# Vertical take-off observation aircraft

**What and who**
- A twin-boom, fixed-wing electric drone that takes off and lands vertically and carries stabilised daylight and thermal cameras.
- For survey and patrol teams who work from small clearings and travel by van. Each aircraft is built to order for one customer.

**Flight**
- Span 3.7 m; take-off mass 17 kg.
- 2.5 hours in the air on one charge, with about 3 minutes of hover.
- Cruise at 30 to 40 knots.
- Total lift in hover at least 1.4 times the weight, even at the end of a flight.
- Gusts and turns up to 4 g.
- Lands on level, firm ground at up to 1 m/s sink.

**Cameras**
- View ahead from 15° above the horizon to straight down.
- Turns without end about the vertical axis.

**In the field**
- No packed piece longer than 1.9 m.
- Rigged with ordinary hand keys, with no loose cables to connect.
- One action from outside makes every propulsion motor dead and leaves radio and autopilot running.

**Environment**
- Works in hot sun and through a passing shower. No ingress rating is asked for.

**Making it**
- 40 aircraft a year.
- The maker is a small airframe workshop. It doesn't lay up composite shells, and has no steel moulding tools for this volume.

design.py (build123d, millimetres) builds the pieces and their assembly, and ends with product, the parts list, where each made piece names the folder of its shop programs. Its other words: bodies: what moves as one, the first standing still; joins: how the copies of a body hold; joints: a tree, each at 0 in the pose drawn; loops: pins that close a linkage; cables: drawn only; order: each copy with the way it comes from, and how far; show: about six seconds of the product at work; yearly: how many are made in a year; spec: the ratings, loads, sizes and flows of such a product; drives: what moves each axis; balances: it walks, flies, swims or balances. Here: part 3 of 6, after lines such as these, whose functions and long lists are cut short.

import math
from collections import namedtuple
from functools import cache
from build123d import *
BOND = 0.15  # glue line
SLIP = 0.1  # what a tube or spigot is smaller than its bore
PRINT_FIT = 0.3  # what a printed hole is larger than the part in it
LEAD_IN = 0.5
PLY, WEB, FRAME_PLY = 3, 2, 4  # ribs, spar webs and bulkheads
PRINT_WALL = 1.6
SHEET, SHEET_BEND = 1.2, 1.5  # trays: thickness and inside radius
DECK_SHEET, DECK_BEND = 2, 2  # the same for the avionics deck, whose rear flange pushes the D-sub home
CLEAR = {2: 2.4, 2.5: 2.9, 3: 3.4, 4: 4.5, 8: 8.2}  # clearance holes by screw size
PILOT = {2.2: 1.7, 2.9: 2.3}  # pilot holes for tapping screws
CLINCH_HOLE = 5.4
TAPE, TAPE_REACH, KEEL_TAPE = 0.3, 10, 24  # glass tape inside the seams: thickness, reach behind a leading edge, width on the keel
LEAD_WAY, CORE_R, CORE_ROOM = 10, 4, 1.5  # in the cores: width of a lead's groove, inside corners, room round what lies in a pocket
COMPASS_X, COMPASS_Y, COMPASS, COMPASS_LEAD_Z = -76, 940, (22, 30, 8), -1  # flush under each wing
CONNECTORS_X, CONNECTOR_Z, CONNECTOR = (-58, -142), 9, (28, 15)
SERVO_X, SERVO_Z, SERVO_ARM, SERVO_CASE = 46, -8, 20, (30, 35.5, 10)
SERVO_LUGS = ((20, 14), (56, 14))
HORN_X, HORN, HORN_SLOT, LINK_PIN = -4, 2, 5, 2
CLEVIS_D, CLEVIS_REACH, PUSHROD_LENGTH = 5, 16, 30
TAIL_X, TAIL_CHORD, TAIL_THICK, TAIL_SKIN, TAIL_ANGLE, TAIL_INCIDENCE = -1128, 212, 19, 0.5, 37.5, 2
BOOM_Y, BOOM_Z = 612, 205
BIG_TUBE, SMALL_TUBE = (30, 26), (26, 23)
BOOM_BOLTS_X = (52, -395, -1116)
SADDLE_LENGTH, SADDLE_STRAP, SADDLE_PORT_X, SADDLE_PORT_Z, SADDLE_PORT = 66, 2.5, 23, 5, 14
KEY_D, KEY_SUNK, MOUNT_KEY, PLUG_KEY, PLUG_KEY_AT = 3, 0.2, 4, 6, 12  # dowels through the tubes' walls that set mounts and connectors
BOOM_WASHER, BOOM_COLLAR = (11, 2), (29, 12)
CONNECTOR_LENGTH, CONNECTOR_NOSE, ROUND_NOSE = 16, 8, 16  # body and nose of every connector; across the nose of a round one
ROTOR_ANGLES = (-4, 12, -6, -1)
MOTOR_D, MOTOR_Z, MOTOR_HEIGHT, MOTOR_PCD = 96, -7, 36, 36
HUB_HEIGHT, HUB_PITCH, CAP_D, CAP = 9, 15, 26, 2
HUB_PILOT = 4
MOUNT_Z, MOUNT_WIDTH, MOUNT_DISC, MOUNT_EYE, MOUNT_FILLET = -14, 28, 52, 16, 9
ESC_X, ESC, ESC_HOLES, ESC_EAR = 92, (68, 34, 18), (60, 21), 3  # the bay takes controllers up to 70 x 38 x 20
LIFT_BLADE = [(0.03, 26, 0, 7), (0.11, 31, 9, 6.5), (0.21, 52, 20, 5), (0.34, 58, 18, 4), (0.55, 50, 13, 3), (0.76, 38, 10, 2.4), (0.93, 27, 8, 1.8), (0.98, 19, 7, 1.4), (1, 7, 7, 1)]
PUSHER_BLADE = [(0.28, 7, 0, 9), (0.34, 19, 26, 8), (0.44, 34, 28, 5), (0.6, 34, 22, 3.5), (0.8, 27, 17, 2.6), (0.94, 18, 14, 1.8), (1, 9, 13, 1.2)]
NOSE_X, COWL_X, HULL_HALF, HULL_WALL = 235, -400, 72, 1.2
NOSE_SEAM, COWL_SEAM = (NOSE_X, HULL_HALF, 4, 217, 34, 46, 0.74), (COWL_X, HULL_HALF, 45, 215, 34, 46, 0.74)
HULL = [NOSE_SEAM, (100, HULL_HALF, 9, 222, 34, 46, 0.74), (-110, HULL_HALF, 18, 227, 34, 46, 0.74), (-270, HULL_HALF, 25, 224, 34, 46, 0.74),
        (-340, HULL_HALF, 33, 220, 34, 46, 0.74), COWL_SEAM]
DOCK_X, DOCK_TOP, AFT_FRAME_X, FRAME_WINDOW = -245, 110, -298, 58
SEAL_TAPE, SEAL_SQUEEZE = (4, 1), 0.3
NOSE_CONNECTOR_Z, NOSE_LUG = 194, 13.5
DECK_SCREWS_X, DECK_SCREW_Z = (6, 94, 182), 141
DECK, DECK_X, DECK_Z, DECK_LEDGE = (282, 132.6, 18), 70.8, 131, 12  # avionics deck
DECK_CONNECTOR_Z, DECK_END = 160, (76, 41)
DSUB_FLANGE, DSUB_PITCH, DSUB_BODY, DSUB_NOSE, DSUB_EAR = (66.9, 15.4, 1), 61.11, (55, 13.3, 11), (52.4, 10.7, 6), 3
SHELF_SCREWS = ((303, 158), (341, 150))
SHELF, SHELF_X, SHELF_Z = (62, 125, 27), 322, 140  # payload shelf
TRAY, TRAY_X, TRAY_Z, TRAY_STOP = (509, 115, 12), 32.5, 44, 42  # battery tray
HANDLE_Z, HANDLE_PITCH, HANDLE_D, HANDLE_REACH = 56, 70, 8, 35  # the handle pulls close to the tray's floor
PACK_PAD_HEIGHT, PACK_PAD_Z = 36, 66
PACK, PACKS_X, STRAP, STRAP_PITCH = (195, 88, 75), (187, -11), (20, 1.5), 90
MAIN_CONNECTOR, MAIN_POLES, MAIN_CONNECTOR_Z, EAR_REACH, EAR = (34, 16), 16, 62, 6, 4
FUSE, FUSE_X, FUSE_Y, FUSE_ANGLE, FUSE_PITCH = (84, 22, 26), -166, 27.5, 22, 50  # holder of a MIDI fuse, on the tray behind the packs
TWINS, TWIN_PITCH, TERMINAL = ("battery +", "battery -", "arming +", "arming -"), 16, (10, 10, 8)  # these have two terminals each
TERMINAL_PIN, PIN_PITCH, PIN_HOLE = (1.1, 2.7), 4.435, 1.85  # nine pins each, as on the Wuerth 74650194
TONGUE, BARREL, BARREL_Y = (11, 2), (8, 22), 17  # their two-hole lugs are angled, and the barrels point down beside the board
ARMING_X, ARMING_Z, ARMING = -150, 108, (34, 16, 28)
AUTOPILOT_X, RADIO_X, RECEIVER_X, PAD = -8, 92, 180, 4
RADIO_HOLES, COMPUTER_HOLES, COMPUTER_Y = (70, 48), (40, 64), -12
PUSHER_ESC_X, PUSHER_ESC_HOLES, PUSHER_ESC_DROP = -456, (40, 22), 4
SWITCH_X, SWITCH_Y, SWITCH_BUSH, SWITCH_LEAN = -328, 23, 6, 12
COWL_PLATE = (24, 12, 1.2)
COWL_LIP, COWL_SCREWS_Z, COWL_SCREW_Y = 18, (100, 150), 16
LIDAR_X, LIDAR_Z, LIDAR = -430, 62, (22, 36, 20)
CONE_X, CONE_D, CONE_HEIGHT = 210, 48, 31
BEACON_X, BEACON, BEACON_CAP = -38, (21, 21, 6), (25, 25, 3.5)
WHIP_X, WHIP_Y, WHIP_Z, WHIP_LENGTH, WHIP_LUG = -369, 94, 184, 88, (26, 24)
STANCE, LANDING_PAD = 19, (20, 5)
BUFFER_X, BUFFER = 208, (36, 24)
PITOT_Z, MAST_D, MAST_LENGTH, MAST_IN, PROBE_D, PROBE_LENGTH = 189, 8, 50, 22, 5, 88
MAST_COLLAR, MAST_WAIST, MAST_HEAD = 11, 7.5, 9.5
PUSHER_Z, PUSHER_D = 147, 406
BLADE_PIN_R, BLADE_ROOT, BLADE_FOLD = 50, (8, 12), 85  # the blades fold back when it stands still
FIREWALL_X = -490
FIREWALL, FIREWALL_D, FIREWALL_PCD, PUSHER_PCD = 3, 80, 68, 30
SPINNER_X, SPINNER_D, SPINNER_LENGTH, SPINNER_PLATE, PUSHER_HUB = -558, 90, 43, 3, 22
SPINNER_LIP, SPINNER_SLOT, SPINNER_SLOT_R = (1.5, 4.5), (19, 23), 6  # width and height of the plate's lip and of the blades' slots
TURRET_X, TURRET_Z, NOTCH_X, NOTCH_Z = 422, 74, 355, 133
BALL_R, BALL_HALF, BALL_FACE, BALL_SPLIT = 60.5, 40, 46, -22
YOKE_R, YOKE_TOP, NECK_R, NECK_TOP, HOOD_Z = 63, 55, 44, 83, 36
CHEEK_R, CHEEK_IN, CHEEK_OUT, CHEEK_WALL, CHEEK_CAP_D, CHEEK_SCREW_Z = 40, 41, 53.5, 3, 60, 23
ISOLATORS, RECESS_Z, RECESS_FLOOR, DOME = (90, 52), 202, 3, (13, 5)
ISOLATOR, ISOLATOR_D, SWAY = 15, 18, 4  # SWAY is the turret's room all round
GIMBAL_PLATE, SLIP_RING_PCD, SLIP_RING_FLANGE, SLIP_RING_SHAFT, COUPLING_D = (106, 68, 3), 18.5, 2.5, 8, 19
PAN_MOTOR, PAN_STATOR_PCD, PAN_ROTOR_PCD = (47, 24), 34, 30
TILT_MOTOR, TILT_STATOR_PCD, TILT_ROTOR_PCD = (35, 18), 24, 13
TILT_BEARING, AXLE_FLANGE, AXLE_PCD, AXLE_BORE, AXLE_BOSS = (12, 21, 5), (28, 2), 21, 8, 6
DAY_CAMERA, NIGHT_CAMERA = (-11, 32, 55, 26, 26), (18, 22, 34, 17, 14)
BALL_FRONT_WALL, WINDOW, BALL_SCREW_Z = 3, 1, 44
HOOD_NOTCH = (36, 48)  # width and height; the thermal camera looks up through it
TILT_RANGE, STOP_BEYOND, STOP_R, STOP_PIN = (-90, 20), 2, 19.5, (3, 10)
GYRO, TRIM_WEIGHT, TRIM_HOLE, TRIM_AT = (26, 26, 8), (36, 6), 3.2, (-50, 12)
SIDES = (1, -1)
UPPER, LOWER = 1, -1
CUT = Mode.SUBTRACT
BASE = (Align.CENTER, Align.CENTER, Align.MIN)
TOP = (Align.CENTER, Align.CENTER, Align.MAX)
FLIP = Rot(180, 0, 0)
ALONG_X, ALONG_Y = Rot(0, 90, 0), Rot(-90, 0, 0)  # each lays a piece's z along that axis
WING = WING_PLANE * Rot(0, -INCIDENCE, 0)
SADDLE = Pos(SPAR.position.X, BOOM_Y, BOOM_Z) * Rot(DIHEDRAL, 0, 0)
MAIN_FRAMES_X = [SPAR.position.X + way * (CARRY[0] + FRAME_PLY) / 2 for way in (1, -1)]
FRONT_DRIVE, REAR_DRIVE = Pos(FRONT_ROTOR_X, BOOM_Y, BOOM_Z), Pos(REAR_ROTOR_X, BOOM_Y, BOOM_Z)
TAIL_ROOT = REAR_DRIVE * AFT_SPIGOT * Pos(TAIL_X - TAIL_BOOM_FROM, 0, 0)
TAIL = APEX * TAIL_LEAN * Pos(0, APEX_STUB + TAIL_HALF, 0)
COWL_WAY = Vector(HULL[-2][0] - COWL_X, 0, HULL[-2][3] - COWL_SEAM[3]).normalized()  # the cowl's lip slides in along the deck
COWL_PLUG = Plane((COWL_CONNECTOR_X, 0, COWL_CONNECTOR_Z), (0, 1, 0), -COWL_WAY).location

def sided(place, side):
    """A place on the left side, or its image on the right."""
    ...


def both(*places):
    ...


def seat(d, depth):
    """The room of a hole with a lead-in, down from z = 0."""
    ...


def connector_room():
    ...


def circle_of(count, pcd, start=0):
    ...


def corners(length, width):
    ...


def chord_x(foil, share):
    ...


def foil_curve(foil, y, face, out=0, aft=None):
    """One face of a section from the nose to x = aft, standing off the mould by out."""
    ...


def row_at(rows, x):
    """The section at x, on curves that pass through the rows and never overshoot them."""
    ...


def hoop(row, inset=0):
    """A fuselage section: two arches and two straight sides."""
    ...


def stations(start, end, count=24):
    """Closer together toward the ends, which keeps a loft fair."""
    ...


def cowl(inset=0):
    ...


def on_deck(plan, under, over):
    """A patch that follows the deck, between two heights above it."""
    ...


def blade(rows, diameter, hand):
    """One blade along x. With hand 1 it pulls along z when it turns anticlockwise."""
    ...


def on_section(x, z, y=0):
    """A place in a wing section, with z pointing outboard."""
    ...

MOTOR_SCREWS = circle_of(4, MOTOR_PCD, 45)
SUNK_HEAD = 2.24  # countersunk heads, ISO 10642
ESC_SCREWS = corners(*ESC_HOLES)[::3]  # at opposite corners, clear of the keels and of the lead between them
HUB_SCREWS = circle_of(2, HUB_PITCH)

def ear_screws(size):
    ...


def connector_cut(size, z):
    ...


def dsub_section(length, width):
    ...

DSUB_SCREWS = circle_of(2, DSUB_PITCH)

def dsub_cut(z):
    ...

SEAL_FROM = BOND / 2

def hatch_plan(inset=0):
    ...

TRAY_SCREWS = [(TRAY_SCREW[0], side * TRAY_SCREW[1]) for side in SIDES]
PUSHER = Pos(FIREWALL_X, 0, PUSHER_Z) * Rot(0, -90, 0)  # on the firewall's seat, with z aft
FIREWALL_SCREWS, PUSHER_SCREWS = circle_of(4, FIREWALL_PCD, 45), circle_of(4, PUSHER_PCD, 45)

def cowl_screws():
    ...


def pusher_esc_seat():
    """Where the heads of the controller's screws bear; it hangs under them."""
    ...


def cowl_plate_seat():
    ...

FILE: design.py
def make_cowl():
    """The tail of the fuselage, with the pusher motor and its controller, and the plug for all its leads; cooling air leaves by its slots and past the spinner."""
    with BuildPart() as fittings:
        with Locations(*[pusher_esc_seat() * Pos(x, y, -PUSHER_ESC_DROP) for x, y in corners(*PUSHER_ESC_HOLES)]):
            Cylinder(4.5, 2 * PUSHER_ESC_DROP, align=BASE)
        with Locations(Pos(FIREWALL_X, 0, PUSHER_Z) * ALONG_X):
            Cylinder(HULL_HALF + 15, 2.5, align=BASE)
            with Locations(*FIREWALL_SCREWS):
                Cylinder(4.5, 7, align=BASE)
            Cylinder(FIREWALL_PCD / 2 - 6, 7, align=BASE, mode=CUT)
            with Locations((54, 0)):
                Cylinder(11, 7, mode=CUT)  # motor leads and cooling air
        with Locations((COWL_X, 0, PUSHER_Z)):
            Box(2 * PRINT_WALL, 3 * HULL_HALF, 4 * HULL_HALF)
        with Locations((LIDAR_X, 0, LIDAR_Z + LIDAR[2] - 6)):
            Box(LIDAR[0] + 4, LIDAR[1] + 4, 40, align=TOP)
    with BuildPart() as bosses:
        for place in cowl_screws():
            with Locations(place * Pos(0, 0, -2)):
                Cylinder(3.8, 7.5, align=TOP)
    with BuildPart() as lug:
        with Locations(COWL_PLUG * Pos(0, CONNECTOR[1] / 2 + 2.5, CONNECTOR_LENGTH)):
            Box(CONNECTOR[0] + 5, 3 * CONNECTOR[1], NOSE_LUG - 2, align=(Align.CENTER, Align.MAX, Align.MAX))
        extrude(Face(hoop(COWL_SEAM, HULL_WALL + 1)), COWL_LIP, dir=COWL_WAY, mode=Mode.INTERSECT)
        with Locations(COWL_PLUG):
            Box(*connector_room(), 3 * CONNECTOR_LENGTH, mode=CUT)
    with BuildPart() as part:
        add(cowl())
        add(cowl(PRINT_WALL) - fittings.part, mode=CUT)
        with Locations(*[pusher_esc_seat() * Pos(x, y, 0) for x, y in corners(*PUSHER_ESC_HOLES)]):
            Cylinder(3.2, 2, align=BASE, mode=CUT)
            Cylinder(CLEAR[3] / 2, PUSHER_ESC_DROP, align=TOP, mode=CUT)
        extrude(Face(hoop(COWL_SEAM, HULL_WALL + 0.25)), COWL_LIP, dir=COWL_WAY)
        extrude(Face(hoop(COWL_SEAM, HULL_WALL + 2.25)).moved(Pos(-3 * COWL_WAY)), COWL_LIP + 4, dir=COWL_WAY, mode=CUT)
        add(bosses.part)
        add(lug.part)
        with BuildSketch(Plane(cowl_plate_seat())):
            RectangleRounded(COWL_PLATE[0] + PRINT_FIT, COWL_PLATE[1] + PRINT_FIT, 2)
        extrude(amount=COWL_PLATE[2], mode=CUT)
        for place in cowl_screws():
            with Locations(place):
                Cylinder(PILOT[2.9] / 2, 11, align=TOP, mode=CUT)
        with Locations(*[PUSHER * Pos(x, y, 0) for x, y in FIREWALL_SCREWS]):
            Cylinder(2, 8, align=TOP, mode=CUT)
        with Locations((LIDAR_X, 0, LIDAR_Z + LIDAR[2])):
            Box(LIDAR[0] + PRINT_FIT, LIDAR[1] + PRINT_FIT, 60, align=TOP, mode=CUT)
        with BuildSketch(Plane.XY.offset(PUSHER_Z - FIREWALL_D / 2)):
            with Locations(*[(FIREWALL_X - 22, y) for y in (-14, 0, 14)]):
                SlotOverall(30, 6)
        extrude(amount=-50, mode=CUT)
    return part.part


def make_cowl_plate():
    """The aircraft's data plate."""
    with BuildPart() as part:
        with BuildSketch():
            RectangleRounded(*COWL_PLATE[:2], 2)
        extrude(amount=COWL_PLATE[2])
    return part.part


def make_firewall():
    with BuildPart() as part:
        with BuildSketch():
            Circle(FIREWALL_D / 2)
            Circle(7, mode=CUT)
            for spots, d in ((FIREWALL_SCREWS, CLEAR[3]), (PUSHER_SCREWS, CLEAR[4]), (circle_of(4, 50), 16)):
                with Locations(*spots):
                    Circle(d / 2, mode=CUT)
        extrude(amount=FIREWALL)
    return part.part


SPINNER_AT = FIREWALL_X - SPINNER_X  # along the pusher's axis
SPINNER_SEAT, SPINNER_RIM = SPINNER_D - 2 * SPINNER_LIP[0], SPINNER_PLATE + SPINNER_LIP[1]
SHAFT_END = SPINNER_PLATE + PUSHER_HUB + 12


def make_spinner_plate():
    """Its lip is a closed ring round the spinner's skirt, which the blades' slots have cut in two; so held, the spinner bears 13 MPa at 7000 rpm."""
    with BuildPart() as part:
        Cylinder(SPINNER_D / 2, SPINNER_RIM, align=BASE)
        with Locations((0, 0, SPINNER_RIM)):
            add(seat(SPINNER_SEAT, SPINNER_LIP[1]), mode=CUT)
        Hole(CLEAR[8] / 2)
    return part.part


def make_spinner():
    skirt, shoulder = (SPINNER_SEAT - PRINT_FIT) / 2, SPINNER_RIM + 0.2
    with BuildPart() as part:
        with BuildSketch(Plane.XZ):
            for inset, mode in ((0, Mode.ADD), (PRINT_WALL, CUT)):
                with Locations((0, shoulder)):
                    Ellipse(SPINNER_D / 2 - inset, SPINNER_LENGTH - shoulder - inset, mode=mode)
            with Locations((0, shoulder)):
                Rectangle(SPINNER_D, SPINNER_D, align=(Align.MIN, Align.MIN), mode=Mode.INTERSECT)
            Polygon((skirt - PRINT_WALL, SPINNER_PLATE + 0.2), (skirt, SPINNER_PLATE + 0.2), (skirt, shoulder), (skirt + 1, shoulder), (skirt - 1, shoulder + 9),
                    (skirt - PRINT_WALL, shoulder + 9), align=None)
            with Locations((0, SHAFT_END)):
                Rectangle(5, SPINNER_LENGTH - SHAFT_END - 1, align=(Align.MIN, Align.MIN))
        revolve()
        with Locations((0, 0, SPINNER_LENGTH)):
            CounterBoreHole(CLEAR[3] / 2, 3.1, 3)
        with BuildSketch(Plane.XZ):
            RectangleRounded(SPINNER_SLOT[0], 2 * SPINNER_SLOT[1], SPINNER_SLOT_R)  # the blades pass here
        extrude(amount=SPINNER_D, both=True, mode=CUT)
    return part.part


def make_whip_lug():
    """Stands out from the fuselage behind the wing; y = 0 is bonded to the side."""
    reach = WHIP_Y - HULL_HALF - SLIP
    with BuildPart() as part:
        for inset, mode in ((0, Mode.ADD), (2, CUT)):
            with BuildSketch(Plane.XY.offset(-1.5 * inset)):
                with Locations((0, reach)):
                    Circle(WHIP_LUG[0] / 2 - inset)
                Rectangle(WHIP_LUG[0] - 2 * inset, reach, align=(Align.CENTER, Align.MIN))
            extrude(amount=2.25 * inset - WHIP_LUG[1], mode=mode)
        with Locations((0, reach, 0)):
            Cylinder(6.5 / 2, 4, align=TOP, mode=CUT)  # SMA bulkhead socket, 1/4-36
    return part.part


# Profiles of the mast: diameter, z; z = 0 lies on the tip of the nose
MAST_SHANK = [(MAST_D - 2 * LEAD_IN, -MAST_IN), (MAST_D, LEAD_IN - MAST_IN), (MAST_D, 0), (MAST_COLLAR, 0)]
MAST_BODY = [(MAST_COLLAR, 2), (MAST_WAIST, 6), (MAST_WAIST, MAST_LENGTH - 15), (MAST_HEAD, MAST_LENGTH - 13), (MAST_HEAD, MAST_LENGTH - 2), (MAST_WAIST, MAST_LENGTH)]


def make_pitot_mast():
    with BuildPart() as part:
        with BuildSketch(Plane.XZ):
            Polygon((0, -MAST_IN), *[(d / 2, z) for d, z in MAST_SHANK + MAST_BODY], (0, MAST_LENGTH), align=None)
        revolve()
        Hole((PROBE_D + SLIP) / 2)
    return part.part


def channel(length, width, height, sheet, bend):
    """Sheet with both long edges bent up."""
    with BuildPart() as part:
        with BuildSketch(Plane.YZ):
            RectangleRounded(width, 4 * height, sheet + bend, align=(Align.CENTER, Align.MIN))
            with Locations((0, sheet)):
                RectangleRounded(width - 2 * sheet, 3 * height, bend, align=(Align.CENTER, Align.MIN), mode=CUT)
            Rectangle(width, height, align=(Align.CENTER, Align.MIN), mode=Mode.INTERSECT)
        extrude(amount=length / 2, both=True)
    return part.part


def end_flange(length, width, height, sheet, bend):
    """The front end of a tray, bent up."""
    outer = sheet + bend
    with BuildPart() as part:
        with BuildSketch(Plane.XZ):
            with Locations((length / 2, outer)):
                Circle(outer)
                Circle(bend, mode=CUT)
                Rectangle(outer, outer, align=(Align.MIN, Align.MAX), mode=Mode.INTERSECT)
            with Locations((length / 2 + outer, outer)):
                Rectangle(sheet, height - outer, align=(Align.MAX, Align.MIN))
        extrude(amount=width / 2, both=True)
    return part.part

def tray(size, openings, nuts=(), end_size=None, ends=None, sheet=SHEET, bend=SHEET_BEND):
    """ends: what is cut from a flange at the rear end (way -1) or the front end, seen along the tray."""
    with BuildPart() as part:
        add(channel(*size, sheet, bend))
        extrude(openings, sheet, mode=CUT)
        for x, z in nuts:
            with Locations(on_section(x, z)):
                Hole(CLINCH_HOLE / 2)
        for way, cut in (ends or {}).items():
            add(end_flange(size[0], *end_size, sheet, bend), rotation=(0, 0, 90 - way * 90))
            extrude(Plane.YZ.offset(way * size[0] / 2) * cut, 2 * (sheet + bend), both=True, mode=CUT)
    return part.part


DECK_NUTS = [(x - DECK_X, DECK_SCREW_Z - DECK_Z) for x in DECK_SCREWS_X]
SHELF_NUTS = [(x - SHELF_X, z - SHELF_Z) for x, z in SHELF_SCREWS]
RADIO_SCREWS = [(RADIO_X + x, y) for x, y in corners(*RADIO_HOLES)]
COMPUTER_SCREWS = [(SHELF_X + x, COMPUTER_Y + y) for x, y in corners(*COMPUTER_HOLES)]


def deck_openings():
    with BuildSketch() as openings:
        with Locations(*[(x - DECK_X, y) for x, y in RADIO_SCREWS]):
            Circle(CLEAR[3] / 2)
        with GridLocations(64, 92, 4, 2):
            SlotOverall(54, 24)
        with Locations((RADIO_X - DECK_X, 0)):
            SlotOverall(56, 36)
    return openings.sketch


def deck_ends():
    return {-1: dsub_cut(DECK_CONNECTOR_Z - DECK_Z)}


def make_avionics_deck():
    """It is wired on the bench; all that leaves it goes through the plug on its rear flange. Its screws spring the side flanges out onto the longerons."""
    return tray(DECK, deck_openings(), DECK_NUTS, DECK_END, deck_ends(), DECK_SHEET, DECK_BEND)


def shelf_openings():
    with BuildSketch() as openings:
        with Locations(*[(x - SHELF_X, y) for x, y in COMPUTER_SCREWS]):
            Circle(CLEAR[3] / 2)
        with Locations((0, COMPUTER_Y)):
            SlotOverall(50, 28, rotation=90)
    return openings.sketch


def make_payload_shelf():
    return tray(SHELF, shelf_openings(), SHELF_NUTS)


STRAPS_X = [x + way * STRAP_PITCH / 2 for x in PACKS_X for way in (1, -1)]
FUSE_AT, FUSE_SCREWS = Pos(FUSE_X, FUSE_Y, TRAY_Z + SHEET) * Rot(0, 0, FUSE_ANGLE), circle_of(2, FUSE_PITCH)


def tray_openings():
    with BuildSketch() as openings:
        with Locations(*[(x - TRAY_X, y) for x, y in TRAY_SCREWS], *[(FUSE_X - TRAY_X + x, FUSE_Y + y) for x, y in circle_of(2, FUSE_PITCH, FUSE_ANGLE)]):
            Circle(CLEAR[3] / 2)
        with Locations((FUSE_X - TRAY_X, -FUSE_Y / 2)):
            RectangleRounded(70, 40, 12)
        with Locations(*[(x - TRAY_X, side * (PACK[1] + STRAP[1]) / 2) for x in STRAPS_X for side in SIDES]):
            SlotOverall(STRAP[0] + 5, STRAP[1] + 1.5)
        for step, length, packs in ((-76, 32, PACKS_X), (0, 60, PACKS_X), (76, 32, PACKS_X[1:])):  # the floor is whole behind the handle
            with Locations(*[(x - TRAY_X + step, 0) for x in packs]):
                RectangleRounded(length, 66, 12)
    return openings.sketch


HANDLE_SCREWS = circle_of(2, HANDLE_PITCH)


def tray_ends():
    with BuildSketch() as handle_holes:
        with Locations((0, HANDLE_Z - TRAY_Z)), Locations(*HANDLE_SCREWS):
            Circle(CLEAR[4] / 2)
    return {-1: connector_cut(MAIN_CONNECTOR, MAIN_CONNECTOR_Z - TRAY_Z), 1: handle_holes.sketch}


def make_battery_tray():
    """Both ends are bent up: the rear one carries the main plug, the front one stops the packs and carries the handle. Fuse and harness lie in the bay behind the packs."""
    return tray(TRAY, tray_openings(), (), (PACK[1], TRAY_STOP), tray_ends())


def make_pack_pad():
    """Keeps the front pack off the heads of the handle's screws."""
    with BuildPart() as part:
        with BuildSketch():
            with Locations((0, PACK_PAD_Z - HANDLE_Z)):
                RectangleRounded(PACK[1], PACK_PAD_HEIGHT, 3)
            with Locations(*HANDLE_SCREWS):
                Circle(4.2, mode=CUT)
        extrude(amount=PAD)
    return part.part


AUTOPILOT = (94, 44, 16)  # carrier board in its case


def make_autopilot_pad():
    with BuildPart() as part:
        with BuildSketch():
            RectangleRounded(AUTOPILOT[0] - 4, AUTOPILOT[1] - 4, 5)
            RectangleRounded(AUTOPILOT[0] - 30, AUTOPILOT[1] - 26, 5, mode=CUT)
        extrude(amount=PAD)
    return part.part


# ---------------------------------------------------------------- camera turret

PLATE_Z = RECESS_Z - RECESS_FLOOR - ISOLATOR - GIMBAL_PLATE[2] - TURRET_Z
PAN_STATOR_SCREWS, PAN_ROTOR_SCREWS = circle_of(4, PAN_STATOR_PCD, 45), circle_of(4, PAN_ROTOR_PCD, 45)
TILT_STATOR_SCREWS, TILT_ROTOR_SCREWS, AXLE_SCREWS = circle_of(3, TILT_STATOR_PCD), circle_of(3, TILT_ROTOR_PCD), circle_of(3, AXLE_PCD)
LEFT_CHEEK, RIGHT_CHEEK = (sided(on_section(0, 0, CHEEK_IN), side) for side in SIDES)  # inner faces, with z outward
SLIP_RING_SCREWS = circle_of(3, SLIP_RING_PCD)
CAP_SCREWS = [(0, CHEEK_SCREW_Z), (0, -CHEEK_SCREW_Z)]
MOTOR_SEAT = LEFT_CHEEK * Pos(0, 0, -TILT_MOTOR[1])
BALL_FRONT = Pos(BALL_FACE, 0, 0) * ALONG_X
STOP = RIGHT_CHEEK * Pos(STOP_R, 0, AXLE_BOSS)  # a dowel in the cheek runs in a groove of the ball, so that the leads can't be wound up
TRIM = Pos(TRIM_AT[0], 0, TRIM_AT[1]) * ALONG_X
TILT_LEAD, AXLE_PILOT, BEARING_SEAT = (0, -12), TILT_BEARING[0] + 2.5, TILT_BEARING[1] + 0.04


def make_gimbal_plate():
    with BuildPart() as part:
        with BuildSketch():
            RectangleRounded(*GIMBAL_PLATE[:2], 8)
            Circle(6.5, mode=CUT)
            for spots, d in ((corners(*ISOLATORS), CLEAR[4]), (PAN_STATOR_SCREWS, CLEAR[3]), (SLIP_RING_SCREWS, 2)):
                with Locations(*spots):
                    Circle(d / 2, mode=CUT)
            with Locations((38, 0), (-38, 0)):
                SlotOverall(36, 18, rotation=90, mode=CUT)
        extrude(amount=GIMBAL_PLATE[2])
    return part.part


def yoke_form(inset):
    """Neck, hood and two cheeks; with an inset, the room inside them."""
    inner = CHEEK_IN + CHEEK_WALL * bool(inset)
    with BuildPart() as part:
        with BuildSketch(Plane.XZ):
            Circle(YOKE_R - inset)
            Rectangle(2 * YOKE_R, 2 * YOKE_R, align=(Align.MIN, Align.MAX), mode=Mode.INTERSECT)
            Rectangle(YOKE_R - inset, YOKE_TOP - inset, align=(Align.MIN, Align.MIN))
            Rectangle(NECK_R - inset, NECK_TOP - CHEEK_WALL * bool(inset), align=(Align.MIN, Align.MIN))
        revolve()
        with BuildSketch(Plane.XZ):
            Circle(CHEEK_R - inset)
            Rectangle(2 * (CHEEK_R - inset), NECK_TOP, align=(Align.CENTER, Align.MIN))
            with Locations((0, HOOD_Z + inset)):
                Rectangle(3 * YOKE_R, NECK_TOP, align=(Align.CENTER, Align.MIN))
        extrude(amount=CHEEK_OUT - inset, both=True, mode=Mode.INTERSECT)
        with Locations((0, 0, HOOD_Z + inset)):
            Box(3 * YOKE_R, 2 * inner, 2 * YOKE_R, align=TOP, mode=CUT)
        with Locations((YOKE_R, 0, HOOD_NOTCH[1] + inset)):
            Box(YOKE_R, HOOD_NOTCH[0] + 2 * inset, YOKE_R, align=TOP, mode=CUT)
        add(ball_form(BALL_R + 1.5 + inset, inner, 2 * YOKE_R), mode=CUT)
    return part.part


def ball_form(radius, half, face):
    with BuildPart() as part:
        Sphere(radius, rotation=(90, 0, 180))
        with Locations((face, 0, 0)):
            Box(4 * YOKE_R, 2 * half, 4 * YOKE_R, align=(Align.MAX, Align.CENTER, Align.CENTER), mode=Mode.INTERSECT)
    return part.part


def make_yoke():
    with BuildPart() as part:
        add(yoke_form(0))
        add(yoke_form(PRINT_WALL), mode=CUT)
        with Locations(LEFT_CHEEK * Pos(0, 0, CHEEK_WALL), RIGHT_CHEEK * Pos(0, 0, CHEEK_WALL)):
            Cylinder(CHEEK_SCREW_Z + 2, YOKE_R, align=BASE, mode=CUT)
            with Locations(*CAP_SCREWS):
                Cylinder(3, CHEEK_OUT - CHEEK_IN - CHEEK_WALL, align=BASE)
                Cylinder(PILOT[2.2] / 2, YOKE_R, align=BASE, mode=CUT)
        with Locations(LEFT_CHEEK):
            with Locations(*TILT_STATOR_SCREWS):
                Cylinder(CLEAR[2.5] / 2, CHEEK_WALL, align=BASE, mode=CUT)
            with Locations(TILT_LEAD):
                Cylinder(3.5, CHEEK_WALL, align=BASE, mode=CUT)
        with Locations(RIGHT_CHEEK):
            Cylinder(AXLE_FLANGE[0] / 2 + 1, AXLE_BOSS, align=BASE)
            with Locations((0, 0, AXLE_BOSS)):
                add(seat(AXLE_PILOT + PRINT_FIT, AXLE_BOSS), mode=CUT)
            with Locations(*AXLE_SCREWS):
                Cylinder(PILOT[2.2] / 2, AXLE_BOSS, align=BASE, mode=CUT)
        with Locations(STOP):
            Cylinder(STOP_PIN[0] + 0.5, AXLE_BOSS, align=TOP)
            Cylinder((STOP_PIN[0] + PRINT_FIT) / 2, AXLE_BOSS, align=TOP, mode=CUT)
        with Locations((0, 0, NECK_TOP)):
            Cylinder((COUPLING_D + PRINT_FIT) / 2, CHEEK_WALL, align=TOP, mode=CUT)
            with Locations(*PAN_ROTOR_SCREWS):
                Cylinder(CLEAR[3] / 2, CHEEK_WALL, align=TOP, mode=CUT)
        with Locations(*[(x, y, NECK_TOP - 2 * CHEEK_WALL) for x, y in PAN_ROTOR_SCREWS]):
            Cylinder(3.75, NECK_TOP / 2, align=TOP, mode=CUT)  # for the driver
    return part.part


def make_slip_ring_coupling():
    """Soft sponge between the yoke and the slip ring's rotor: it turns the rotor, and lets it run 0.3 off the pan axis with about 1 N."""
    return ring(COUPLING_D, SLIP_RING_SHAFT + SLIP, CHEEK_WALL)


def make_cheek_cap():
    with BuildPart() as part:
        Cylinder(CHEEK_CAP_D / 2, PRINT_WALL, align=BASE)
        chamfer(part.edges().filter_by(GeomType.CIRCLE).sort_by(Axis.Z)[-1], 0.6)
        with Locations(*CAP_SCREWS):
            Hole(1.25)
    return part.part


AXLE_SHOULDER = AXLE_BOSS + CHEEK_IN - BALL_HALF
AXLE_D, AXLE_LENGTH = TILT_BEARING[0] - 0.01, AXLE_SHOULDER + TILT_BEARING[2] + LEAD_IN


def make_tilt_axle():
    """z = 0 is the face of the flange; the cameras' leads pass through it."""
    with BuildPart() as part:
        Cylinder(AXLE_FLANGE[0] / 2, AXLE_FLANGE[1], align=TOP)
        Cylinder(AXLE_PILOT / 2, AXLE_SHOULDER, align=BASE)
        Cylinder(AXLE_D / 2, AXLE_LENGTH, align=BASE)
        chamfer(part.edges().filter_by(GeomType.CIRCLE).sort_by(Axis.Z)[-1], LEAD_IN)
        Hole(AXLE_BORE / 2)
        with Locations(*AXLE_SCREWS):
            Hole(1.25)
    return part.part


def camera_screws(camera):
    """On the ball's face, whose x points down."""
    z, _, _, pitch, _ = camera
    return [(-z + way * pitch / 2, way * pitch / 2) for way in (1, -1)]


BALL_SCREWS = [Pos(BALL_SPLIT, 0, way * BALL_SCREW_Z) * Rot(0, -90, 0) for way in (1, -1)]


def ball_shell(fittings):
    with BuildPart() as part:
        add(ball_form(BALL_R, BALL_HALF, BALL_FACE))
        add(ball_form(BALL_R - PRINT_WALL, BALL_HALF - PRINT_WALL, BALL_FACE - BALL_FRONT_WALL) - fittings, mode=CUT)
    return part.part


def stop_groove(wall):
    """The way of the stop pin in the ball's right side; with a wall, the bead round it."""
    depth, half = STOP_PIN[1] - AXLE_SHOULDER + LEAD_IN + wall, STOP_PIN[0] / 2 + PRINT_FIT + wall
    ends = [Rot(0, angle + way * (STOP_BEYOND - 1), 0) * Pos(STOP_R, -BALL_HALF, 0) for angle, way in zip(TILT_RANGE, (-1, 1))]
    with BuildPart() as part:
        with BuildSketch(Plane(ends[0])):
            Rectangle(2 * half, depth, align=(Align.CENTER, Align.MIN))
        revolve(axis=Axis.Y, revolution_arc=TILT_RANGE[1] - TILT_RANGE[0] + 2 * (STOP_BEYOND - 1))
        with Locations(*[end * ALONG_Y for end in ends]):
            Cylinder(half, depth, align=BASE)
    return part.part


def make_ball_front():
    """Carries both cameras; the tilt motor lies in its left side and the bearing in its right."""
    with BuildPart() as fittings:
        with Locations(MOTOR_SEAT * Pos(0, 0, -CHEEK_WALL)):
            Cylinder(TILT_MOTOR[0] / 2 + 1 + PRINT_WALL, BALL_HALF, align=BASE)
        with Locations(RIGHT_CHEEK):
            Cylinder(TILT_BEARING[1] / 2 + 3, TILT_BEARING[2] + 3, align=TOP)
        with Locations(*BALL_SCREWS):
            Cylinder(3.3, 2 * BALL_R, align=TOP)
        add(stop_groove(PRINT_WALL))
    with BuildPart() as part:
        add(ball_shell(fittings.part))
        split(bisect_by=Plane.YZ.offset(BALL_SPLIT))
        with Locations(MOTOR_SEAT):
            Cylinder(TILT_MOTOR[0] / 2 + 1, BALL_HALF, align=BASE, mode=CUT)
            with Locations(*TILT_ROTOR_SCREWS):
                Cylinder(CLEAR[2.5] / 2, CHEEK_WALL, align=TOP, mode=CUT)
        with Locations(sided(on_section(0, 0, BALL_HALF), -1)):
            add(seat(BEARING_SEAT, TILT_BEARING[2]), mode=CUT)
            Cylinder(TILT_BEARING[1] / 2 - 1, 10, align=TOP, mode=CUT)
        add(stop_groove(0), mode=CUT)
        for camera in (DAY_CAMERA, NIGHT_CAMERA):
            with Locations(BALL_FRONT):
                with Locations((-camera[0], 0)):
                    Cylinder((camera[4] + PRINT_FIT) / 2, WINDOW, align=TOP, mode=CUT)
                    Cylinder(camera[4] / 2 - 1.5, BALL_FRONT_WALL, align=TOP, mode=CUT)
                with Locations(*camera_screws(camera)):
                    Cylinder(CLEAR[2] / 2, BALL_FRONT_WALL, align=TOP, mode=CUT)
        with Locations(*BALL_SCREWS):
            Cylinder(PILOT[2.9] / 2, 9, align=TOP, mode=CUT)
    return part.part


def make_ball_back():
    with BuildPart() as fittings:
        with Locations(*BALL_SCREWS):
            Cylinder(4.5, BALL_R, align=BASE)
        with Locations(TRIM):
            Cylinder(6, BALL_R / 4, align=TOP)
    with BuildPart() as part:
        add(ball_shell(fittings.part))
        split(bisect_by=Plane.YZ.offset(BALL_SPLIT), keep=Keep.BOTTOM)
        with Locations(*[place * Pos(0, 0, 2.5) for place in BALL_SCREWS]):
            Cylinder(3.1, BALL_R, align=BASE, mode=CUT)
            Cylinder(1.6, 3, align=TOP, mode=CUT)
        with Locations(TRIM):
            Cylinder(PILOT[2.9] / 2, 7.6, align=TOP, mode=CUT)
    return part.part


def make_trim_weight():
    """Balances the cameras about the tilt axis."""
    with BuildPart() as part:
        Cylinder(TRIM_WEIGHT[0] / 2, TRIM_WEIGHT[1], align=BASE)
        chamfer(part.edges().filter_by(GeomType.CIRCLE).sort_by(Axis.Z)[-1], LEAD_IN)
        Hole(TRIM_HOLE / 2)
    return part.part


# ---------------------------------------------------------------- bought parts

HEADS = {  # diameter and height of a head, by standard and size
    "ISO7380": {2.5: (4.7, 1.4), 3: (5.7, 1.65), 4: (7.6, 2.2)},
    "ISO4762": {4: (7, 4)},
    "ISO7045": {2: (4, 1.6)},
    "TAPPING": {2.2: (4.2, 1.83), 2.9: (5.5, 2.41)},
}
PITCH = {2: 0.4, 2.5: 0.45, 3: 0.5, 4: 0.7, 8: 1.25}


@cache
def screw(standard, d, length):
    with BuildPart() as part:
        Cylinder(d / 2, length, align=TOP)
        if standard == "ISO10642":
            Cone(d / 2, SUNK_HEAD * d / 2, (SUNK_HEAD - 1) * d / 2, align=TOP)
            top = 0
        else:
            across, top = HEADS[standard][d]
            Cylinder(across / 2, top, align=BASE)
            fillet(part.edges().filter_by(GeomType.CIRCLE).sort_by(Axis.Z)[-1], top * (0.1 if standard == "ISO4762" else 0.8))
        with BuildSketch(Plane.XY.offset(top)):
            RegularPolygon(0.3 * d, 6, major_radius=False)
        extrude(amount=-0.3 * d, mode=CUT)
    return part.part


def nut(d, flats, height):
    with BuildPart() as part:
        with BuildSketch():
            RegularPolygon(flats / 2, 6, major_radius=False)
            Circle(d / 2, mode=CUT)
        extrude(amount=height)
    return part.part


def lock_nut_m8():
    with BuildPart() as part:
        add(nut(8, 13, 6.8))
        Cylinder(6.1, 9.2, align=BASE)
        Hole(4)
    return part.part


def ring(d, bore, length, align=BASE):
    """A tube, washer, insert, pin or disc."""
    with BuildPart() as part:
        Cylinder(d / 2, length, align=align)
        if bore:
            Hole(bore / 2)
    return part.part


def rod(d, bore, length):
    """A spar tube or dowel, with a lead-in at each end."""
    with BuildPart() as part:
        add(ring(d, bore, length))
        chamfer(part.edges().filter_by(GeomType.CIRCLE).group_by(SortBy.RADIUS)[-1], LEAD_IN)
    return part.part


def snap_bush():
    with BuildPart() as part:
        Cylinder(AXLE_BORE / 2 + 1.5, 0.8, align=TOP)
        Cylinder((AXLE_BORE + 0.05) / 2, AXLE_FLANGE[1] + AXLE_LENGTH, align=BASE)
        Hole(AXLE_BORE / 2 - 0.8)
    return part.part


def insert(d, length):
    return ring(d + 1, d, length, TOP)


def clinch_nut():
    with BuildPart() as part:
        Cylinder(7.9 / 2, 2, align=BASE)
        Cylinder(CLINCH_HOLE / 2, 0.9, align=TOP)
        Hole(2)
    return part.part


def boom_tube(size, start, end, bolt, plug_key, mount_key=None):
    """A carbon tube along x from start, with a lead-in where it slides, and drilled in one jig: on top for its screw, below for its connector's dowel, at the side for its mount's."""
    holes = [(bolt, Location(), 4), (plug_key, FLIP, KEY_D), *([(mount_key, ALONG_Y, KEY_D)] if mount_key else [])]
    with BuildPart() as part:
        with BuildSketch(Plane.YZ):
            Circle((size[0] - SLIP * (size == SMALL_TUBE)) / 2)
            Circle(size[1] / 2, mode=CUT)
        extrude(amount=end - start)
        chamfer(part.edges().filter_by(GeomType.CIRCLE).group_by(SortBy.RADIUS)[-1 if size == SMALL_TUBE else 0], LEAD_IN)
        for x, turn, d in holes:
            with Locations(Pos(x - start, 0, 0) * turn):
                Cylinder((d + SLIP) / 2, size[0], align=BASE, mode=CUT)
    return part.part


def saddle_washer():
    """z = 0 is the crown of the tube."""
    with BuildPart() as part:
        Cylinder(BOOM_WASHER[0] / 2, 2 * BOOM_WASHER[1])
        with Locations(Pos(0, 0, -BIG_TUBE[0] / 2) * ALONG_X):
            Cylinder(BIG_TUBE[0] / 2, BIG_TUBE[0], mode=CUT)
        Hole(2.15)
    return part.part


def strip_section(outside, inside):
    """The outline between two curves, each given as edges that run away from one end or from the middle."""
    ends = [(a @ t, b @ t) for a, b in zip(outside, inside) for t in ((1,) if len(outside) > 1 else (0, 1))]
    return Wire([*outside, *inside, *(Edge.make_line(*pair) for pair in ends)])


def nose_tape(foil_at, *spans):
    """Laid inside a leading edge, where the upper and lower skins meet."""
    curves = lambda y, out: [foil_curve(foil_at(y), y, face, -out, chord_x(foil_at(y), 0) - TAPE_REACH) for face in (UPPER, LOWER)]
    with BuildPart() as part:
        add(Solid.make_loft([strip_section(curves(y, SLIP), curves(y, SLIP + TAPE)) for y in spans], ruled=True))
    return part.part


KEEL_TAPE_ENDS = (COWL_X + COWL_LIP + 2, BUFFER_X - BUFFER[0] / 2 - 2)


def keel_tape():
    def curve(x, out):
        arch = hoop(row_at(HULL, x), HULL_WALL + out).edges().sort_by(Axis.Z)[0]
        return [Edge.make_three_point_arc(*(arch @ (0.5 + k * KEEL_TAPE / 2 / arch.length) for k in (-1, 0, 1)))]

    with BuildPart() as part:
        add(Solid.make_loft([strip_section(curve(x, BOND / 2), curve(x, BOND / 2 + TAPE)) for x in stations(*KEEL_TAPE_ENDS)]))
    return part.part


def hatch_seal():
    return on_deck(hatch_plan(LEAD_IN) - hatch_plan(LEAD_IN + SEAL_TAPE[0]), SEAL_FROM, SEAL_FROM + SEAL_TAPE[1])


def terminal():
    with BuildPart() as part:
        Box(*TERMINAL, align=BASE)
        with GridLocations(PIN_PITCH, PIN_PITCH, 3, 3):
            Box(TERMINAL_PIN[0], *TERMINAL_PIN, align=TOP)
        with Locations((0, 0, TERMINAL[2])):
            Hole(2, TERMINAL[2] - 1)
    return part.part


TWIN_HOLES, BARREL_TOP = [(0, 0), (0, -TWIN_PITCH)], -4


def twin_lug():
    """The tongue lies on z = 0, with its outer hole at the origin."""
    width, thick = TONGUE
    with BuildPart() as part:
        with BuildLine(Plane.YZ):
            FilletPolyline((-TWIN_PITCH - width / 2, thick / 2), (BARREL_Y, thick / 2), (BARREL_Y, BARREL_TOP - thick), radius=2 * thick)
        with BuildSketch(Plane.XZ.offset(TWIN_PITCH + width / 2)):
            with Locations((0, thick / 2)):
                Rectangle(*TONGUE)
        sweep()
        with Locations((0, BARREL_Y, BARREL_TOP)):
            Cylinder(BARREL[0] / 2, BARREL[1], align=TOP)
        with Locations(*TWIN_HOLES):
            Hole(CLEAR[4] / 2)
    return part.part


def bow_handle():
    reach = HANDLE_REACH - HANDLE_D / 2
    with BuildPart() as part:
        with BuildLine(Plane.XZ):
            FilletPolyline((-HANDLE_PITCH / 2, 0), (-HANDLE_PITCH / 2, reach), (HANDLE_PITCH / 2, reach), (HANDLE_PITCH / 2, 0), radius=HANDLE_D + 2)
        with BuildSketch():
            with Locations((-HANDLE_PITCH / 2, 0)):
                Circle(HANDLE_D / 2)
        sweep()
        with Locations(*HANDLE_SCREWS):
            Cylinder(2, 10, align=BASE, mode=CUT)
    return part.part


def tapped(d, spots, z0, z1):
    return [{"male": False, "d": d, "pitch": PITCH[d], "from": [x, y, z0], "to": [x, y, z1]} for x, y in spots]


LIFT_SHAFT, LIFT_BEARINGS_Z, LIFT_TUBE = 10, (3, 17), 24  # two 6800 bearings


def lift_stator():
    with BuildPart() as part:
        Cylinder(MOUNT_DISC / 2 - 2, 7, align=BASE)
        Cylinder(LIFT_TUBE / 2, LIFT_BEARINGS_Z[1] + 5, align=BASE)
        with BuildSketch(Plane.XY.offset(10)):
            Circle(32)
            Circle(29, mode=CUT)
            with PolarLocations(20, 6, 30):
                Rectangle(20, 3)
        extrude(amount=7)
        Hole(19 / 2)
        with Locations(*MOTOR_SCREWS):
            Cylinder(2, 6.5, align=BASE, mode=CUT)
    return part.part


def lift_winding():
    with BuildPart() as part:
        with BuildSketch(Plane.XY.offset(7)):
            Circle(34)
            with PolarLocations(38, 24):
                Rectangle(10, 6.5)
            Circle(32, mode=CUT)
        extrude(amount=13)
    return part.part


def lift_bell():
    """The open rotor with its magnets, five spokes, hub and shaft."""
    with BuildPart() as part:
        with BuildSketch(Plane.XY.offset(7)):
            Circle(MOTOR_D / 2)
            Circle(MOTOR_D / 2 - 4, mode=CUT)
        extrude(amount=18)
        with BuildSketch(Plane.XY.offset(22.5)):
            with PolarLocations(MOTOR_D / 4, 5, 20):
                Rectangle(MOTOR_D / 2 - 3, 4)
        extrude(amount=2.5)
        with Locations((0, 0, MOTOR_HEIGHT)):
            Cylinder(CAP_D / 2, MOTOR_HEIGHT - 22.5, align=TOP)
            Cylinder(HUB_PILOT / 2, HUB_PILOT, align=BASE)
            Cylinder((LIFT_SHAFT - 0.02) / 2, MOTOR_HEIGHT - 1, align=TOP)
            with Locations(*HUB_SCREWS):
                Cylinder(2, 9, align=TOP, mode=CUT)
    return part.part


def lift_controller():
    """Its metal base lies on the mount, and shows as an ear at two corners."""
    with BuildPart() as part:
        add(cased(ESC))
        for x, y in ESC_SCREWS:
            with Locations(Pos(x, y, ESC_EAR) * Rot(0, 0, 180 * (x < 0))):
                with Locations((-3.6, -3.6)):
                    Box(*ESC, align=(Align.MIN, Align.MIN, Align.MIN), mode=CUT)
                Hole(CLEAR[3] / 2)
    return part.part


def lift_rotor(diameter, hand):
    """Two blades along x; the hub's middle is the origin."""
    with BuildPart() as part:
        Cylinder(CAP_D / 2 + 2, HUB_HEIGHT)
        with PolarLocations(0, 2):
            add(blade(LIFT_BLADE, diameter, hand))
        Hole((HUB_PILOT + 0.05) / 2)
        with Locations(*HUB_SCREWS):
            Hole(2.1)
    return part.part


BLADE_PIN = on_section(BLADE_PIN_R, 0)


def pusher_hub():
    """A yoke along x, with a fork and a pin at each end."""
    wide, high = BLADE_ROOT
    with BuildPart() as part:
        with BuildSketch(Plane.XZ):
            SlotCenterToCenter(2 * BLADE_PIN_R, high)
        extrude(amount=wide, both=True)
        Cylinder(CAP_D / 2, PUSHER_HUB)
        Hole(8.1 / 2)
        with PolarLocations(0, 2), Locations(BLADE_PIN):
            Box(high + 1, high + 1, wide + 2 * SLIP, mode=CUT)
            Cylinder(1.5, 2 * wide)
    return part.part


def pusher_blade():
    wide, high = BLADE_ROOT
    with BuildPart() as part:
        add(blade(PUSHER_BLADE, PUSHER_D, -1))
        with Locations(BLADE_PIN):
            Cylinder(high / 2, wide)
            Box(wide, high, wide, align=(Align.MIN, Align.CENTER, Align.CENTER))
            Hole(1.53)
    return part.part


PUSHER_MOTOR_D, PUSHER_BELL_Z = 50, (13, 52)


def pusher_stator():
    with BuildPart() as part:
        with Locations((0, 0, FIREWALL)):
            Cylinder(PUSHER_MOTOR_D / 2, 8, align=BASE)
            Cylinder(PUSHER_MOTOR_D / 2 - 4.5, PUSHER_BELL_Z[1] - FIREWALL - 5, align=BASE)
            with Locations(*PUSHER_SCREWS):
                Cylinder(2, 6.5, align=BASE, mode=CUT)
        Hole(8.04 / 2)
    return part.part


def pusher_bell():
    with BuildPart() as part:
        with Locations((0, 0, PUSHER_BELL_Z[0])):
            Cylinder(PUSHER_MOTOR_D / 2, PUSHER_BELL_Z[1] - PUSHER_BELL_Z[0], align=BASE)
            Cylinder(PUSHER_MOTOR_D / 2 - 4, PUSHER_BELL_Z[1] - PUSHER_BELL_Z[0] - 4.8, align=BASE, mode=CUT)
        with PolarLocations(17, 6):
            Hole(3.5)
        with Locations((0, 0, SPINNER_AT)):
            Cylinder(12, SPINNER_AT - PUSHER_BELL_Z[1], align=TOP)
        with Locations((0, 0, SPINNER_AT + SHAFT_END)):
            Cylinder(4, SPINNER_AT + SHAFT_END - FIREWALL - 1, align=TOP)
            Cylinder(1.5, 9, align=TOP, mode=CUT)
    return part.part


def gimbal_stator(size, spots, d, bore):
    with BuildPart() as part:
        Cylinder(size[0] / 2, size[1] / 3, align=BASE)
        Cylinder(size[0] / 2 - 3.5, size[1] - 5.7, align=BASE)
        Hole(bore / 2)
        with Locations(*spots):
            Cylinder(d / 2, 5, align=BASE, mode=CUT)
    return part.part


def gimbal_rotor(size, spots, d, bore):
    with BuildPart() as part:
        with Locations((0, 0, size[1])):
            Cylinder(size[0] / 2, 2 * size[1] / 3 - 0.3, align=TOP)
            with Locations(*spots):
                Cylinder(d / 2, 4.5, align=TOP, mode=CUT)
        Cylinder(size[0] / 2 - 3.45, size[1] - 5.6, align=BASE, mode=CUT)
        Hole(bore / 2)
    return part.part


def slip_ring_case():
    with BuildPart() as part:
        Cylinder(12, SLIP_RING_FLANGE, align=BASE)
        with Locations(*SLIP_RING_SCREWS):
            Hole(CLEAR[2] / 2)
        Cylinder(12.4 / 2, 19, align=TOP)
        with Locations((0, 0, -4)):
            Cylinder(SLIP_RING_SHAFT / 2 + 0.03, 15, align=TOP, mode=CUT)
    return part.part


def servo_case():
    with BuildPart() as part:
        with Locations((SERVO_X + 7, 5, SERVO_Z)):
            Box(*SERVO_CASE, align=(Align.MAX, Align.MIN, Align.CENTER))
        with Locations(*[(x, y, SERVO_Z) for x, y in SERVO_LUGS]):
            Box(7, 7, 2, align=TOP)
            Cylinder(1.2, 2, align=TOP, mode=CUT)
        with Locations(on_section(SERVO_X, SERVO_Z, 5)):
            Cylinder(3.03, 6, align=BASE, mode=CUT)
    return part.part


def servo_output():
    with BuildPart() as part:
        with BuildSketch(Plane.XZ):
            with Locations((SERVO_X, SERVO_Z - SERVO_ARM / 2)):
                SlotCenterToCenter(SERVO_ARM, 5.5, rotation=90)
                with Locations((0, -SERVO_ARM / 2)):
                    Circle((LINK_PIN + 0.05) / 2, mode=CUT)
        extrude(amount=HORN / 2, both=True)
        with Locations(on_section(SERVO_X, SERVO_Z, -HORN / 2)):
            Cylinder(4, 5.9, align=BASE)
            Cylinder(3, 11.9, align=BASE)
    return part.part


def clevis():
    """The pin lies along y at the origin; the M2.5 rod leaves along x."""
    with BuildPart() as part:
        with Locations((CLEVIS_REACH, 0, 0)):
            Box(CLEVIS_REACH + 2.8, CLEVIS_D, CLEVIS_D, align=(Align.MAX, Align.CENTER, Align.CENTER))
        fillet(part.edges().filter_by(Axis.Y).group_by(Axis.X)[0], 2)
        Box(CLEVIS_REACH, HORN + 0.4, 2 * CLEVIS_D, mode=CUT)
        with Locations(ALONG_Y):
            Hole((LINK_PIN - 0.02) / 2)
        with Locations(ALONG_X):
            Hole(1.25)
    return part.part


def plug(size):
    with BuildPart() as part:
        Box(*size, CONNECTOR_LENGTH, align=BASE)
        with BuildSketch():
            Trapezoid(size[0] - 4, size[1] - 4, 80)  # keyed
        extrude(amount=-CONNECTOR_NOSE)
        chamfer(part.edges().group_by(Axis.Z)[0], 2 * LEAD_IN)
    return part.part


def socket(size):
    with BuildPart() as part:
        Box(*size, CONNECTOR_LENGTH, align=TOP)
        with BuildSketch():
            Trapezoid(size[0] - 3.8, size[1] - 3.8, 80)
        extrude(amount=-CONNECTOR_NOSE - 0.2, mode=CUT)
    return part.part


def eared(half, size, z):
    """The plug or socket of the battery tray, with two tapped ears that stand on z."""
    with BuildPart() as part:
        add(half(size))
        with BuildSketch(Plane.XY.offset(z)):
            SlotCenterToCenter(size[0] + 2 * EAR_REACH, 9)
            Rectangle(size[0] - 1, size[1], mode=CUT)
            with Locations(*ear_screws(size)):
                Circle(1.5, mode=CUT)
        extrude(amount=EAR)
    return part.part


def dsub(male):
    """The back of its flange lies on z = 0, with a floating M3 nut in each ear."""
    length, width, height = DSUB_NOSE
    with BuildPart() as part:
        with BuildSketch():
            RectangleRounded(*DSUB_FLANGE[:2], 1)
        extrude(amount=DSUB_FLANGE[2])
        extrude(dsub_section(*DSUB_BODY[:2]), -DSUB_BODY[2], dir=(0, 0, 1))
        with BuildSketch(Plane.XY.offset(DSUB_FLANGE[2])):
            add(dsub_section(length + 1.3 * male, width + 1.2 * male))
            if male:
                add(dsub_section(length + 0.4, width + 0.4), mode=CUT)
        extrude(amount=height)
        with Locations(*DSUB_SCREWS):
            Cylinder(2.5, DSUB_EAR, align=BASE)
            Hole(1.5)
    return part.part


def keyed_round(d):
    with BuildSketch() as section:
        Circle(d / 2)
        split(bisect_by=Plane.YZ.offset(d / 2 - 2), keep=Keep.BOTTOM)
    return section.sketch


def round_body(tube, way):
    """Bonded into the bore of a boom tube, where a dowel sets its depth and its angle."""
    with BuildPart() as part:
        Cylinder(tube[1] / 2 - SLIP, CONNECTOR_LENGTH, align=BASE if way > 0 else TOP)
        with Locations(*both(on_section(0, way * PLUG_KEY_AT, tube[1] / 2))):
            Cylinder((KEY_D + SLIP) / 2, PLUG_KEY - 1, align=TOP, mode=CUT)
    return part.part


def round_plug(tube):
    with BuildPart() as part:
        add(round_body(tube, 1))
        extrude(keyed_round(ROUND_NOSE), CONNECTOR_NOSE, dir=(0, 0, -1))
        chamfer(part.edges().group_by(Axis.Z)[0], 2 * LEAD_IN)
    return part.part


def round_socket(tube):
    with BuildPart() as part:
        add(round_body(tube, -1))
        extrude(keyed_round(ROUND_NOSE + 0.2), CONNECTOR_NOSE + 0.2, dir=(0, 0, -1), mode=CUT)
    return part.part


def arming_socket():
    """A cup in the skin, in which the plug lies flush."""
    with BuildPart() as part:
        with BuildSketch():
            RectangleRounded(*ARMING[:2], 4.1)
        extrude(amount=-ARMING[2])
        with BuildSketch():
            RectangleRounded(ARMING[0] + 8, ARMING[1] + 8, 8)
        extrude(amount=1)
        with BuildSketch(Plane.XY.offset(1)):
            Trapezoid(ARMING[0] - 4, ARMING[1] - 4, 80)
        extrude(amount=-20, mode=CUT)
    return part.part


def arming_plug():
    with BuildPart() as part:
        with BuildSketch(Plane.XY.offset(1)):
            Trapezoid(ARMING[0] - 4.2, ARMING[1] - 4.2, 80)
        extrude(amount=-20)
        with BuildSketch(Plane.XZ):
            with Locations((0, ARMING[0] / 2 - 0.5)):
                Circle(ARMING[0] / 2)
                Circle(ARMING[0] / 2 - 4, mode=CUT)
        extrude(amount=2.5, both=True)  # a ring for a gloved finger; pulling it lifts the latch
    return part.part


def cased(size, holes=(), sockets=(), fins=0):
    """A boxed unit on z = 0, with tapped M3 holes below; sockets: x and y on its outline, width."""
    with BuildPart() as part:
        with BuildSketch():
            RectangleRounded(*size[:2], 2)
        extrude(amount=size[2])
        if holes:
            with Locations(*holes):
                Cylinder(1.5, 6.5, align=BASE, mode=CUT)
        for x, y, width in sockets:
            with Locations(Pos(x, y, size[2] / 2) * Rot(0, 0, 90 * (abs(x) < size[0] / 2))):
                Box(6, width, 4.5, mode=CUT)
        if fins:
            with Locations((0, 0, size[2])), GridLocations(0, size[1] / (fins + 1), 1, fins):
                Box(size[0], 2.5, 6, mode=CUT)
    return part.part


RADIO, RECEIVER, COMPUTER, AIR_SENSOR, PUSHER_ESC = (84, 60, 20), (44, 44, 12), (52, 76, 20), (22, 18, 12), (52, 32, 18)
AIR_SENSOR_Y, AUTOPILOT_SOCKETS_X, RADIO_SOCKETS_X = 42, (-12, 28), (-16, 16)


def autopilot():
    with BuildPart() as part:
        add(cased(AUTOPILOT, sockets=[(x, side * AUTOPILOT[1] / 2, 22) for x in AUTOPILOT_SOCKETS_X for side in SIDES]))
        with Locations((0, 0, AUTOPILOT[2])):
            Box(38, 38, 16, align=BASE)  # the damped inertial block
    return part.part


PACK_SOCKET = Pos(0, (PACK[1] + MAIN_CONNECTOR[1]) / 2 + LEAD_IN, 0) * Rot(0, -90, 0)


def battery_pack():
    """Its middle is the origin; its socket is on its left side and faces aft."""
    with BuildPart() as part:
        Box(*PACK)
        fillet(part.edges().filter_by(Axis.X), 6)
        with Locations(PACK_SOCKET):
            add(socket(MAIN_CONNECTOR))
            with Locations((0, -MAIN_CONNECTOR[1] / 2)):
                Box(MAIN_CONNECTOR[0], 4 * LEAD_IN, CONNECTOR_LENGTH, align=TOP)
    return part.part

def strap():
    with BuildPart() as part:
        with BuildSketch(Plane.YZ) as loop:
            for grow, mode in ((STRAP[1], Mode.ADD), (0, CUT)):
                with Locations((0, -grow)):
                    RectangleRounded(PACK[1] + 2 * grow, PACK[2] + SHEET + 2 * grow, 6 + grow, align=(Align.CENTER, Align.MIN), mode=mode)
                    Rectangle(PACK[1] + 2 * grow, PACK[2] / 2, align=(Align.CENTER, Align.MIN), mode=mode)
        extrude(loop.sketch, STRAP[0] / 2, both=True)
    return part.part


def isolator():
    """A hollow barrel with a threaded bush in each end. Four of 2 N a mm carry the turret at 18 Hz, a quarter of the rotors' speed."""
    bush, wall = (10, 5.5), 1.2
    with BuildPart() as part:
        with BuildSketch(Plane.XZ):
            for inset, mode in ((0, Mode.ADD), (wall, CUT)):
                with Locations((0, ISOLATOR / 2)):
                    SlotOverall(ISOLATOR_D - 2 * inset, ISOLATOR - 2 * (wall + inset), mode=mode)
            with Locations((0, bush[1] / 2), (0, ISOLATOR - bush[1] / 2)):
                Rectangle(*bush)
            split(bisect_by=Plane.YZ.offset(2))
        revolve()
    return part.part


def dome_washer():
    with BuildPart() as part:
        Cylinder(DOME[0] / 2, DOME[1], align=BASE)
        fillet(part.edges().filter_by(GeomType.CIRCLE).sort_by(Axis.Z)[-1], 2.7)
        Hole(2.1)
    return part.part


def camera(sizes):
    """The lens looks along z; the mounting face is z = 0."""
    z, width, length, _, window = sizes
    with BuildPart() as part:
        with Locations((-z, 0)):
            Box(width - 0.4, width, length, align=TOP)
            Cylinder(window / 2 - 2, 2, align=TOP, mode=CUT)
        with Locations(*camera_screws(sizes)):
            Cylinder(1, 4.5, align=TOP, mode=CUT)
    return part.part


def cone_antenna():
    with BuildPart() as part:
        with BuildSketch(Plane.XZ) as profile:
            Polygon((0, 0), (CONE_D / 2, 0), (CONE_D / 2, 3), (3.5, CONE_HEIGHT), (0, CONE_HEIGHT), align=None)
            fillet(profile.vertices().filter_by(lambda v: v.X > 1 and v.Y > 1), 2.5)
        revolve()
    return part.part


def deck_block(size):
    with BuildPart() as part:
        with BuildSketch():
            RectangleRounded(*size[:2], 3)
        extrude(amount=size[2])
        chamfer(part.edges().group_by(Axis.Z)[-1], 1.5)
    return part.part


def beacon():
    """The lens runs all round under an overhanging cap."""
    with BuildPart() as part:
        with BuildSketch():
            RectangleRounded(*BEACON[:2], 2)
        extrude(amount=BEACON[2])
        with Locations((0, 0, BEACON[2])):
            add(deck_block(BEACON_CAP))
    return part.part


def compass():
    with BuildPart() as part:
        with BuildSketch():
            RectangleRounded(*COMPASS[:2], CORE_R)
        extrude(amount=COMPASS[2])
    return part.part


SMA = 6.35  # 1/4-36


def sma_socket():
    """Goes through the top of its lug from inside."""
    with BuildPart() as part:
        with Locations((0, 0, -5)):
            add(nut(1.3, 8, 2))
        Cylinder(SMA / 2, 16)
    return part.part


def toggle_switch():
    """z = 0 is the outside of the skin."""
    with BuildPart() as part:
        with Locations((0, 0, -HULL_WALL - 0.03)):
            Box(13, 8, 12, align=TOP)
            Cylinder(SWITCH_BUSH / 2, 6.5, align=BASE)
        with Locations(Pos(0, 0, 3) * Rot(0, -SWITCH_LEAN, 0)):
            Cylinder(1.5, 11, align=BASE)
        fillet(part.edges().filter_by(GeomType.CIRCLE).sort_by(Axis.Z)[-1], 1.2)
    return part.part


def whip():
    with BuildPart() as part:
        Cylinder(4.2, 12, align=BASE)
        Cylinder(3, WHIP_LENGTH, align=BASE)
        fillet(part.edges().filter_by(GeomType.CIRCLE).sort_by(Axis.Z)[-1], 2)
        Cylinder(SMA / 2, 7, align=BASE, mode=CUT)
    return part.part


def lamp():
    with BuildPart() as part:
        Cylinder(1.5, 5.15, align=BASE)
        fillet(part.edges().filter_by(GeomType.CIRCLE).sort_by(Axis.Z)[-1], 1.35)
        Cylinder(1.9, 1, align=BASE)
        Box(3, 0.5, 4, align=TOP)
    return part.part


def landing_pad():
    with BuildPart() as part:
        Cone(0.42 * LANDING_PAD[0], LANDING_PAD[0] / 2, LANDING_PAD[1], align=TOP)
    return part.part


def nose_buffer():
    """It stands on z = 0."""
    d, height = BUFFER
    with BuildPart() as part:
        with BuildSketch(Plane.XZ) as profile:
            Polygon((0, 0), (d / 2, 0), (d / 4, height), (0, height), align=None)
            fillet(profile.vertices().filter_by(lambda v: v.X > 1 and v.Y > 1), 7)
        revolve()
        with Locations((0, 0, 2)):
            Cone(d / 4, d / 10, height / 2, align=BASE, mode=CUT)
        Cylinder(d / 4, 2, align=BASE, mode=CUT)
    return part.part


# ---------------------------------------------------------------- places

def each(places, *locals):
    """Every local place on each of the places."""
    return [place * local for place in places for local in locals]


def at_z(spots, z, turn=Location()):
    return [Pos(x, y, z) * turn for x, y in spots]


WINGS, TAILS, SADDLES, TAIL_ROOTS = both(WING), both(TAIL), both(SADDLE), both(TAIL_ROOT)
DRIVES = [*both(FRONT_DRIVE), *both(REAR_DRIVE)]
MOTORS = each(DRIVES, Pos(0, 0, MOTOR_Z))
ROTORS = [motor * Rot(0, 0, angle) for motor, angle in zip(MOTORS, ROTOR_ANGLES)]
HUBS = each(ROTORS, Pos(0, 0, MOTOR_HEIGHT + HUB_HEIGHT / 2))
ESC_WAYS = (-1, -1, 1, 1)
CONTROLLERS = [motor * Pos(way * ESC_X, 0, 0) for motor, way in zip(MOTORS, ESC_WAYS)]
BOOM = Pos(0, BOOM_Y, BOOM_Z)
BOOM_LINES = [BOOM, BOOM, TAIL_ROOT * Pos(-TAIL_X, 0, 0)]  # the axis at the front, rear and tail joint
BOLTS = [place for line, x in zip(BOOM_LINES, BOOM_BOLTS_X) for place in both(line * Pos(x, 0, 0))]
SLEEVE_FROM, REAR_STUB_TO = (SADDLE.position.X + way * SADDLE_LENGTH / 2 for way in (1, -1))
MAIN_PLUG = Pos(TRAY_X - TRAY[0] / 2 - CONNECTOR_LENGTH - 0.5, 0, MAIN_CONNECTOR_Z) * ALONG_X * Rot(0, 0, 90)
MAIN_EARS, MAIN_EARS_Z = ear_screws(MAIN_CONNECTOR), DOCK_X + FRAME_PLY / 2 - MAIN_PLUG.position.X  # of the socket
PLUG_EARS_Z = CONNECTOR_LENGTH + 0.5 - SHEET - SHEET_BEND - EAR
DECK_PLUG, DECK_SOCKET = (Plane((x, 0, DECK_CONNECTOR_Z), (0, way, 0), (way, 0, 0)).location
                          for x, way in ((DECK_X - DECK[0] / 2 - DECK_SHEET - DECK_BEND, -1), (MAIN_FRAMES_X[0] + FRAME_PLY / 2, 1)))
HANDLE = Pos(TRAY_X + TRAY[0] / 2 + SHEET + SHEET_BEND, 0, HANDLE_Z) * ALONG_X * Rot(0, 0, 90)
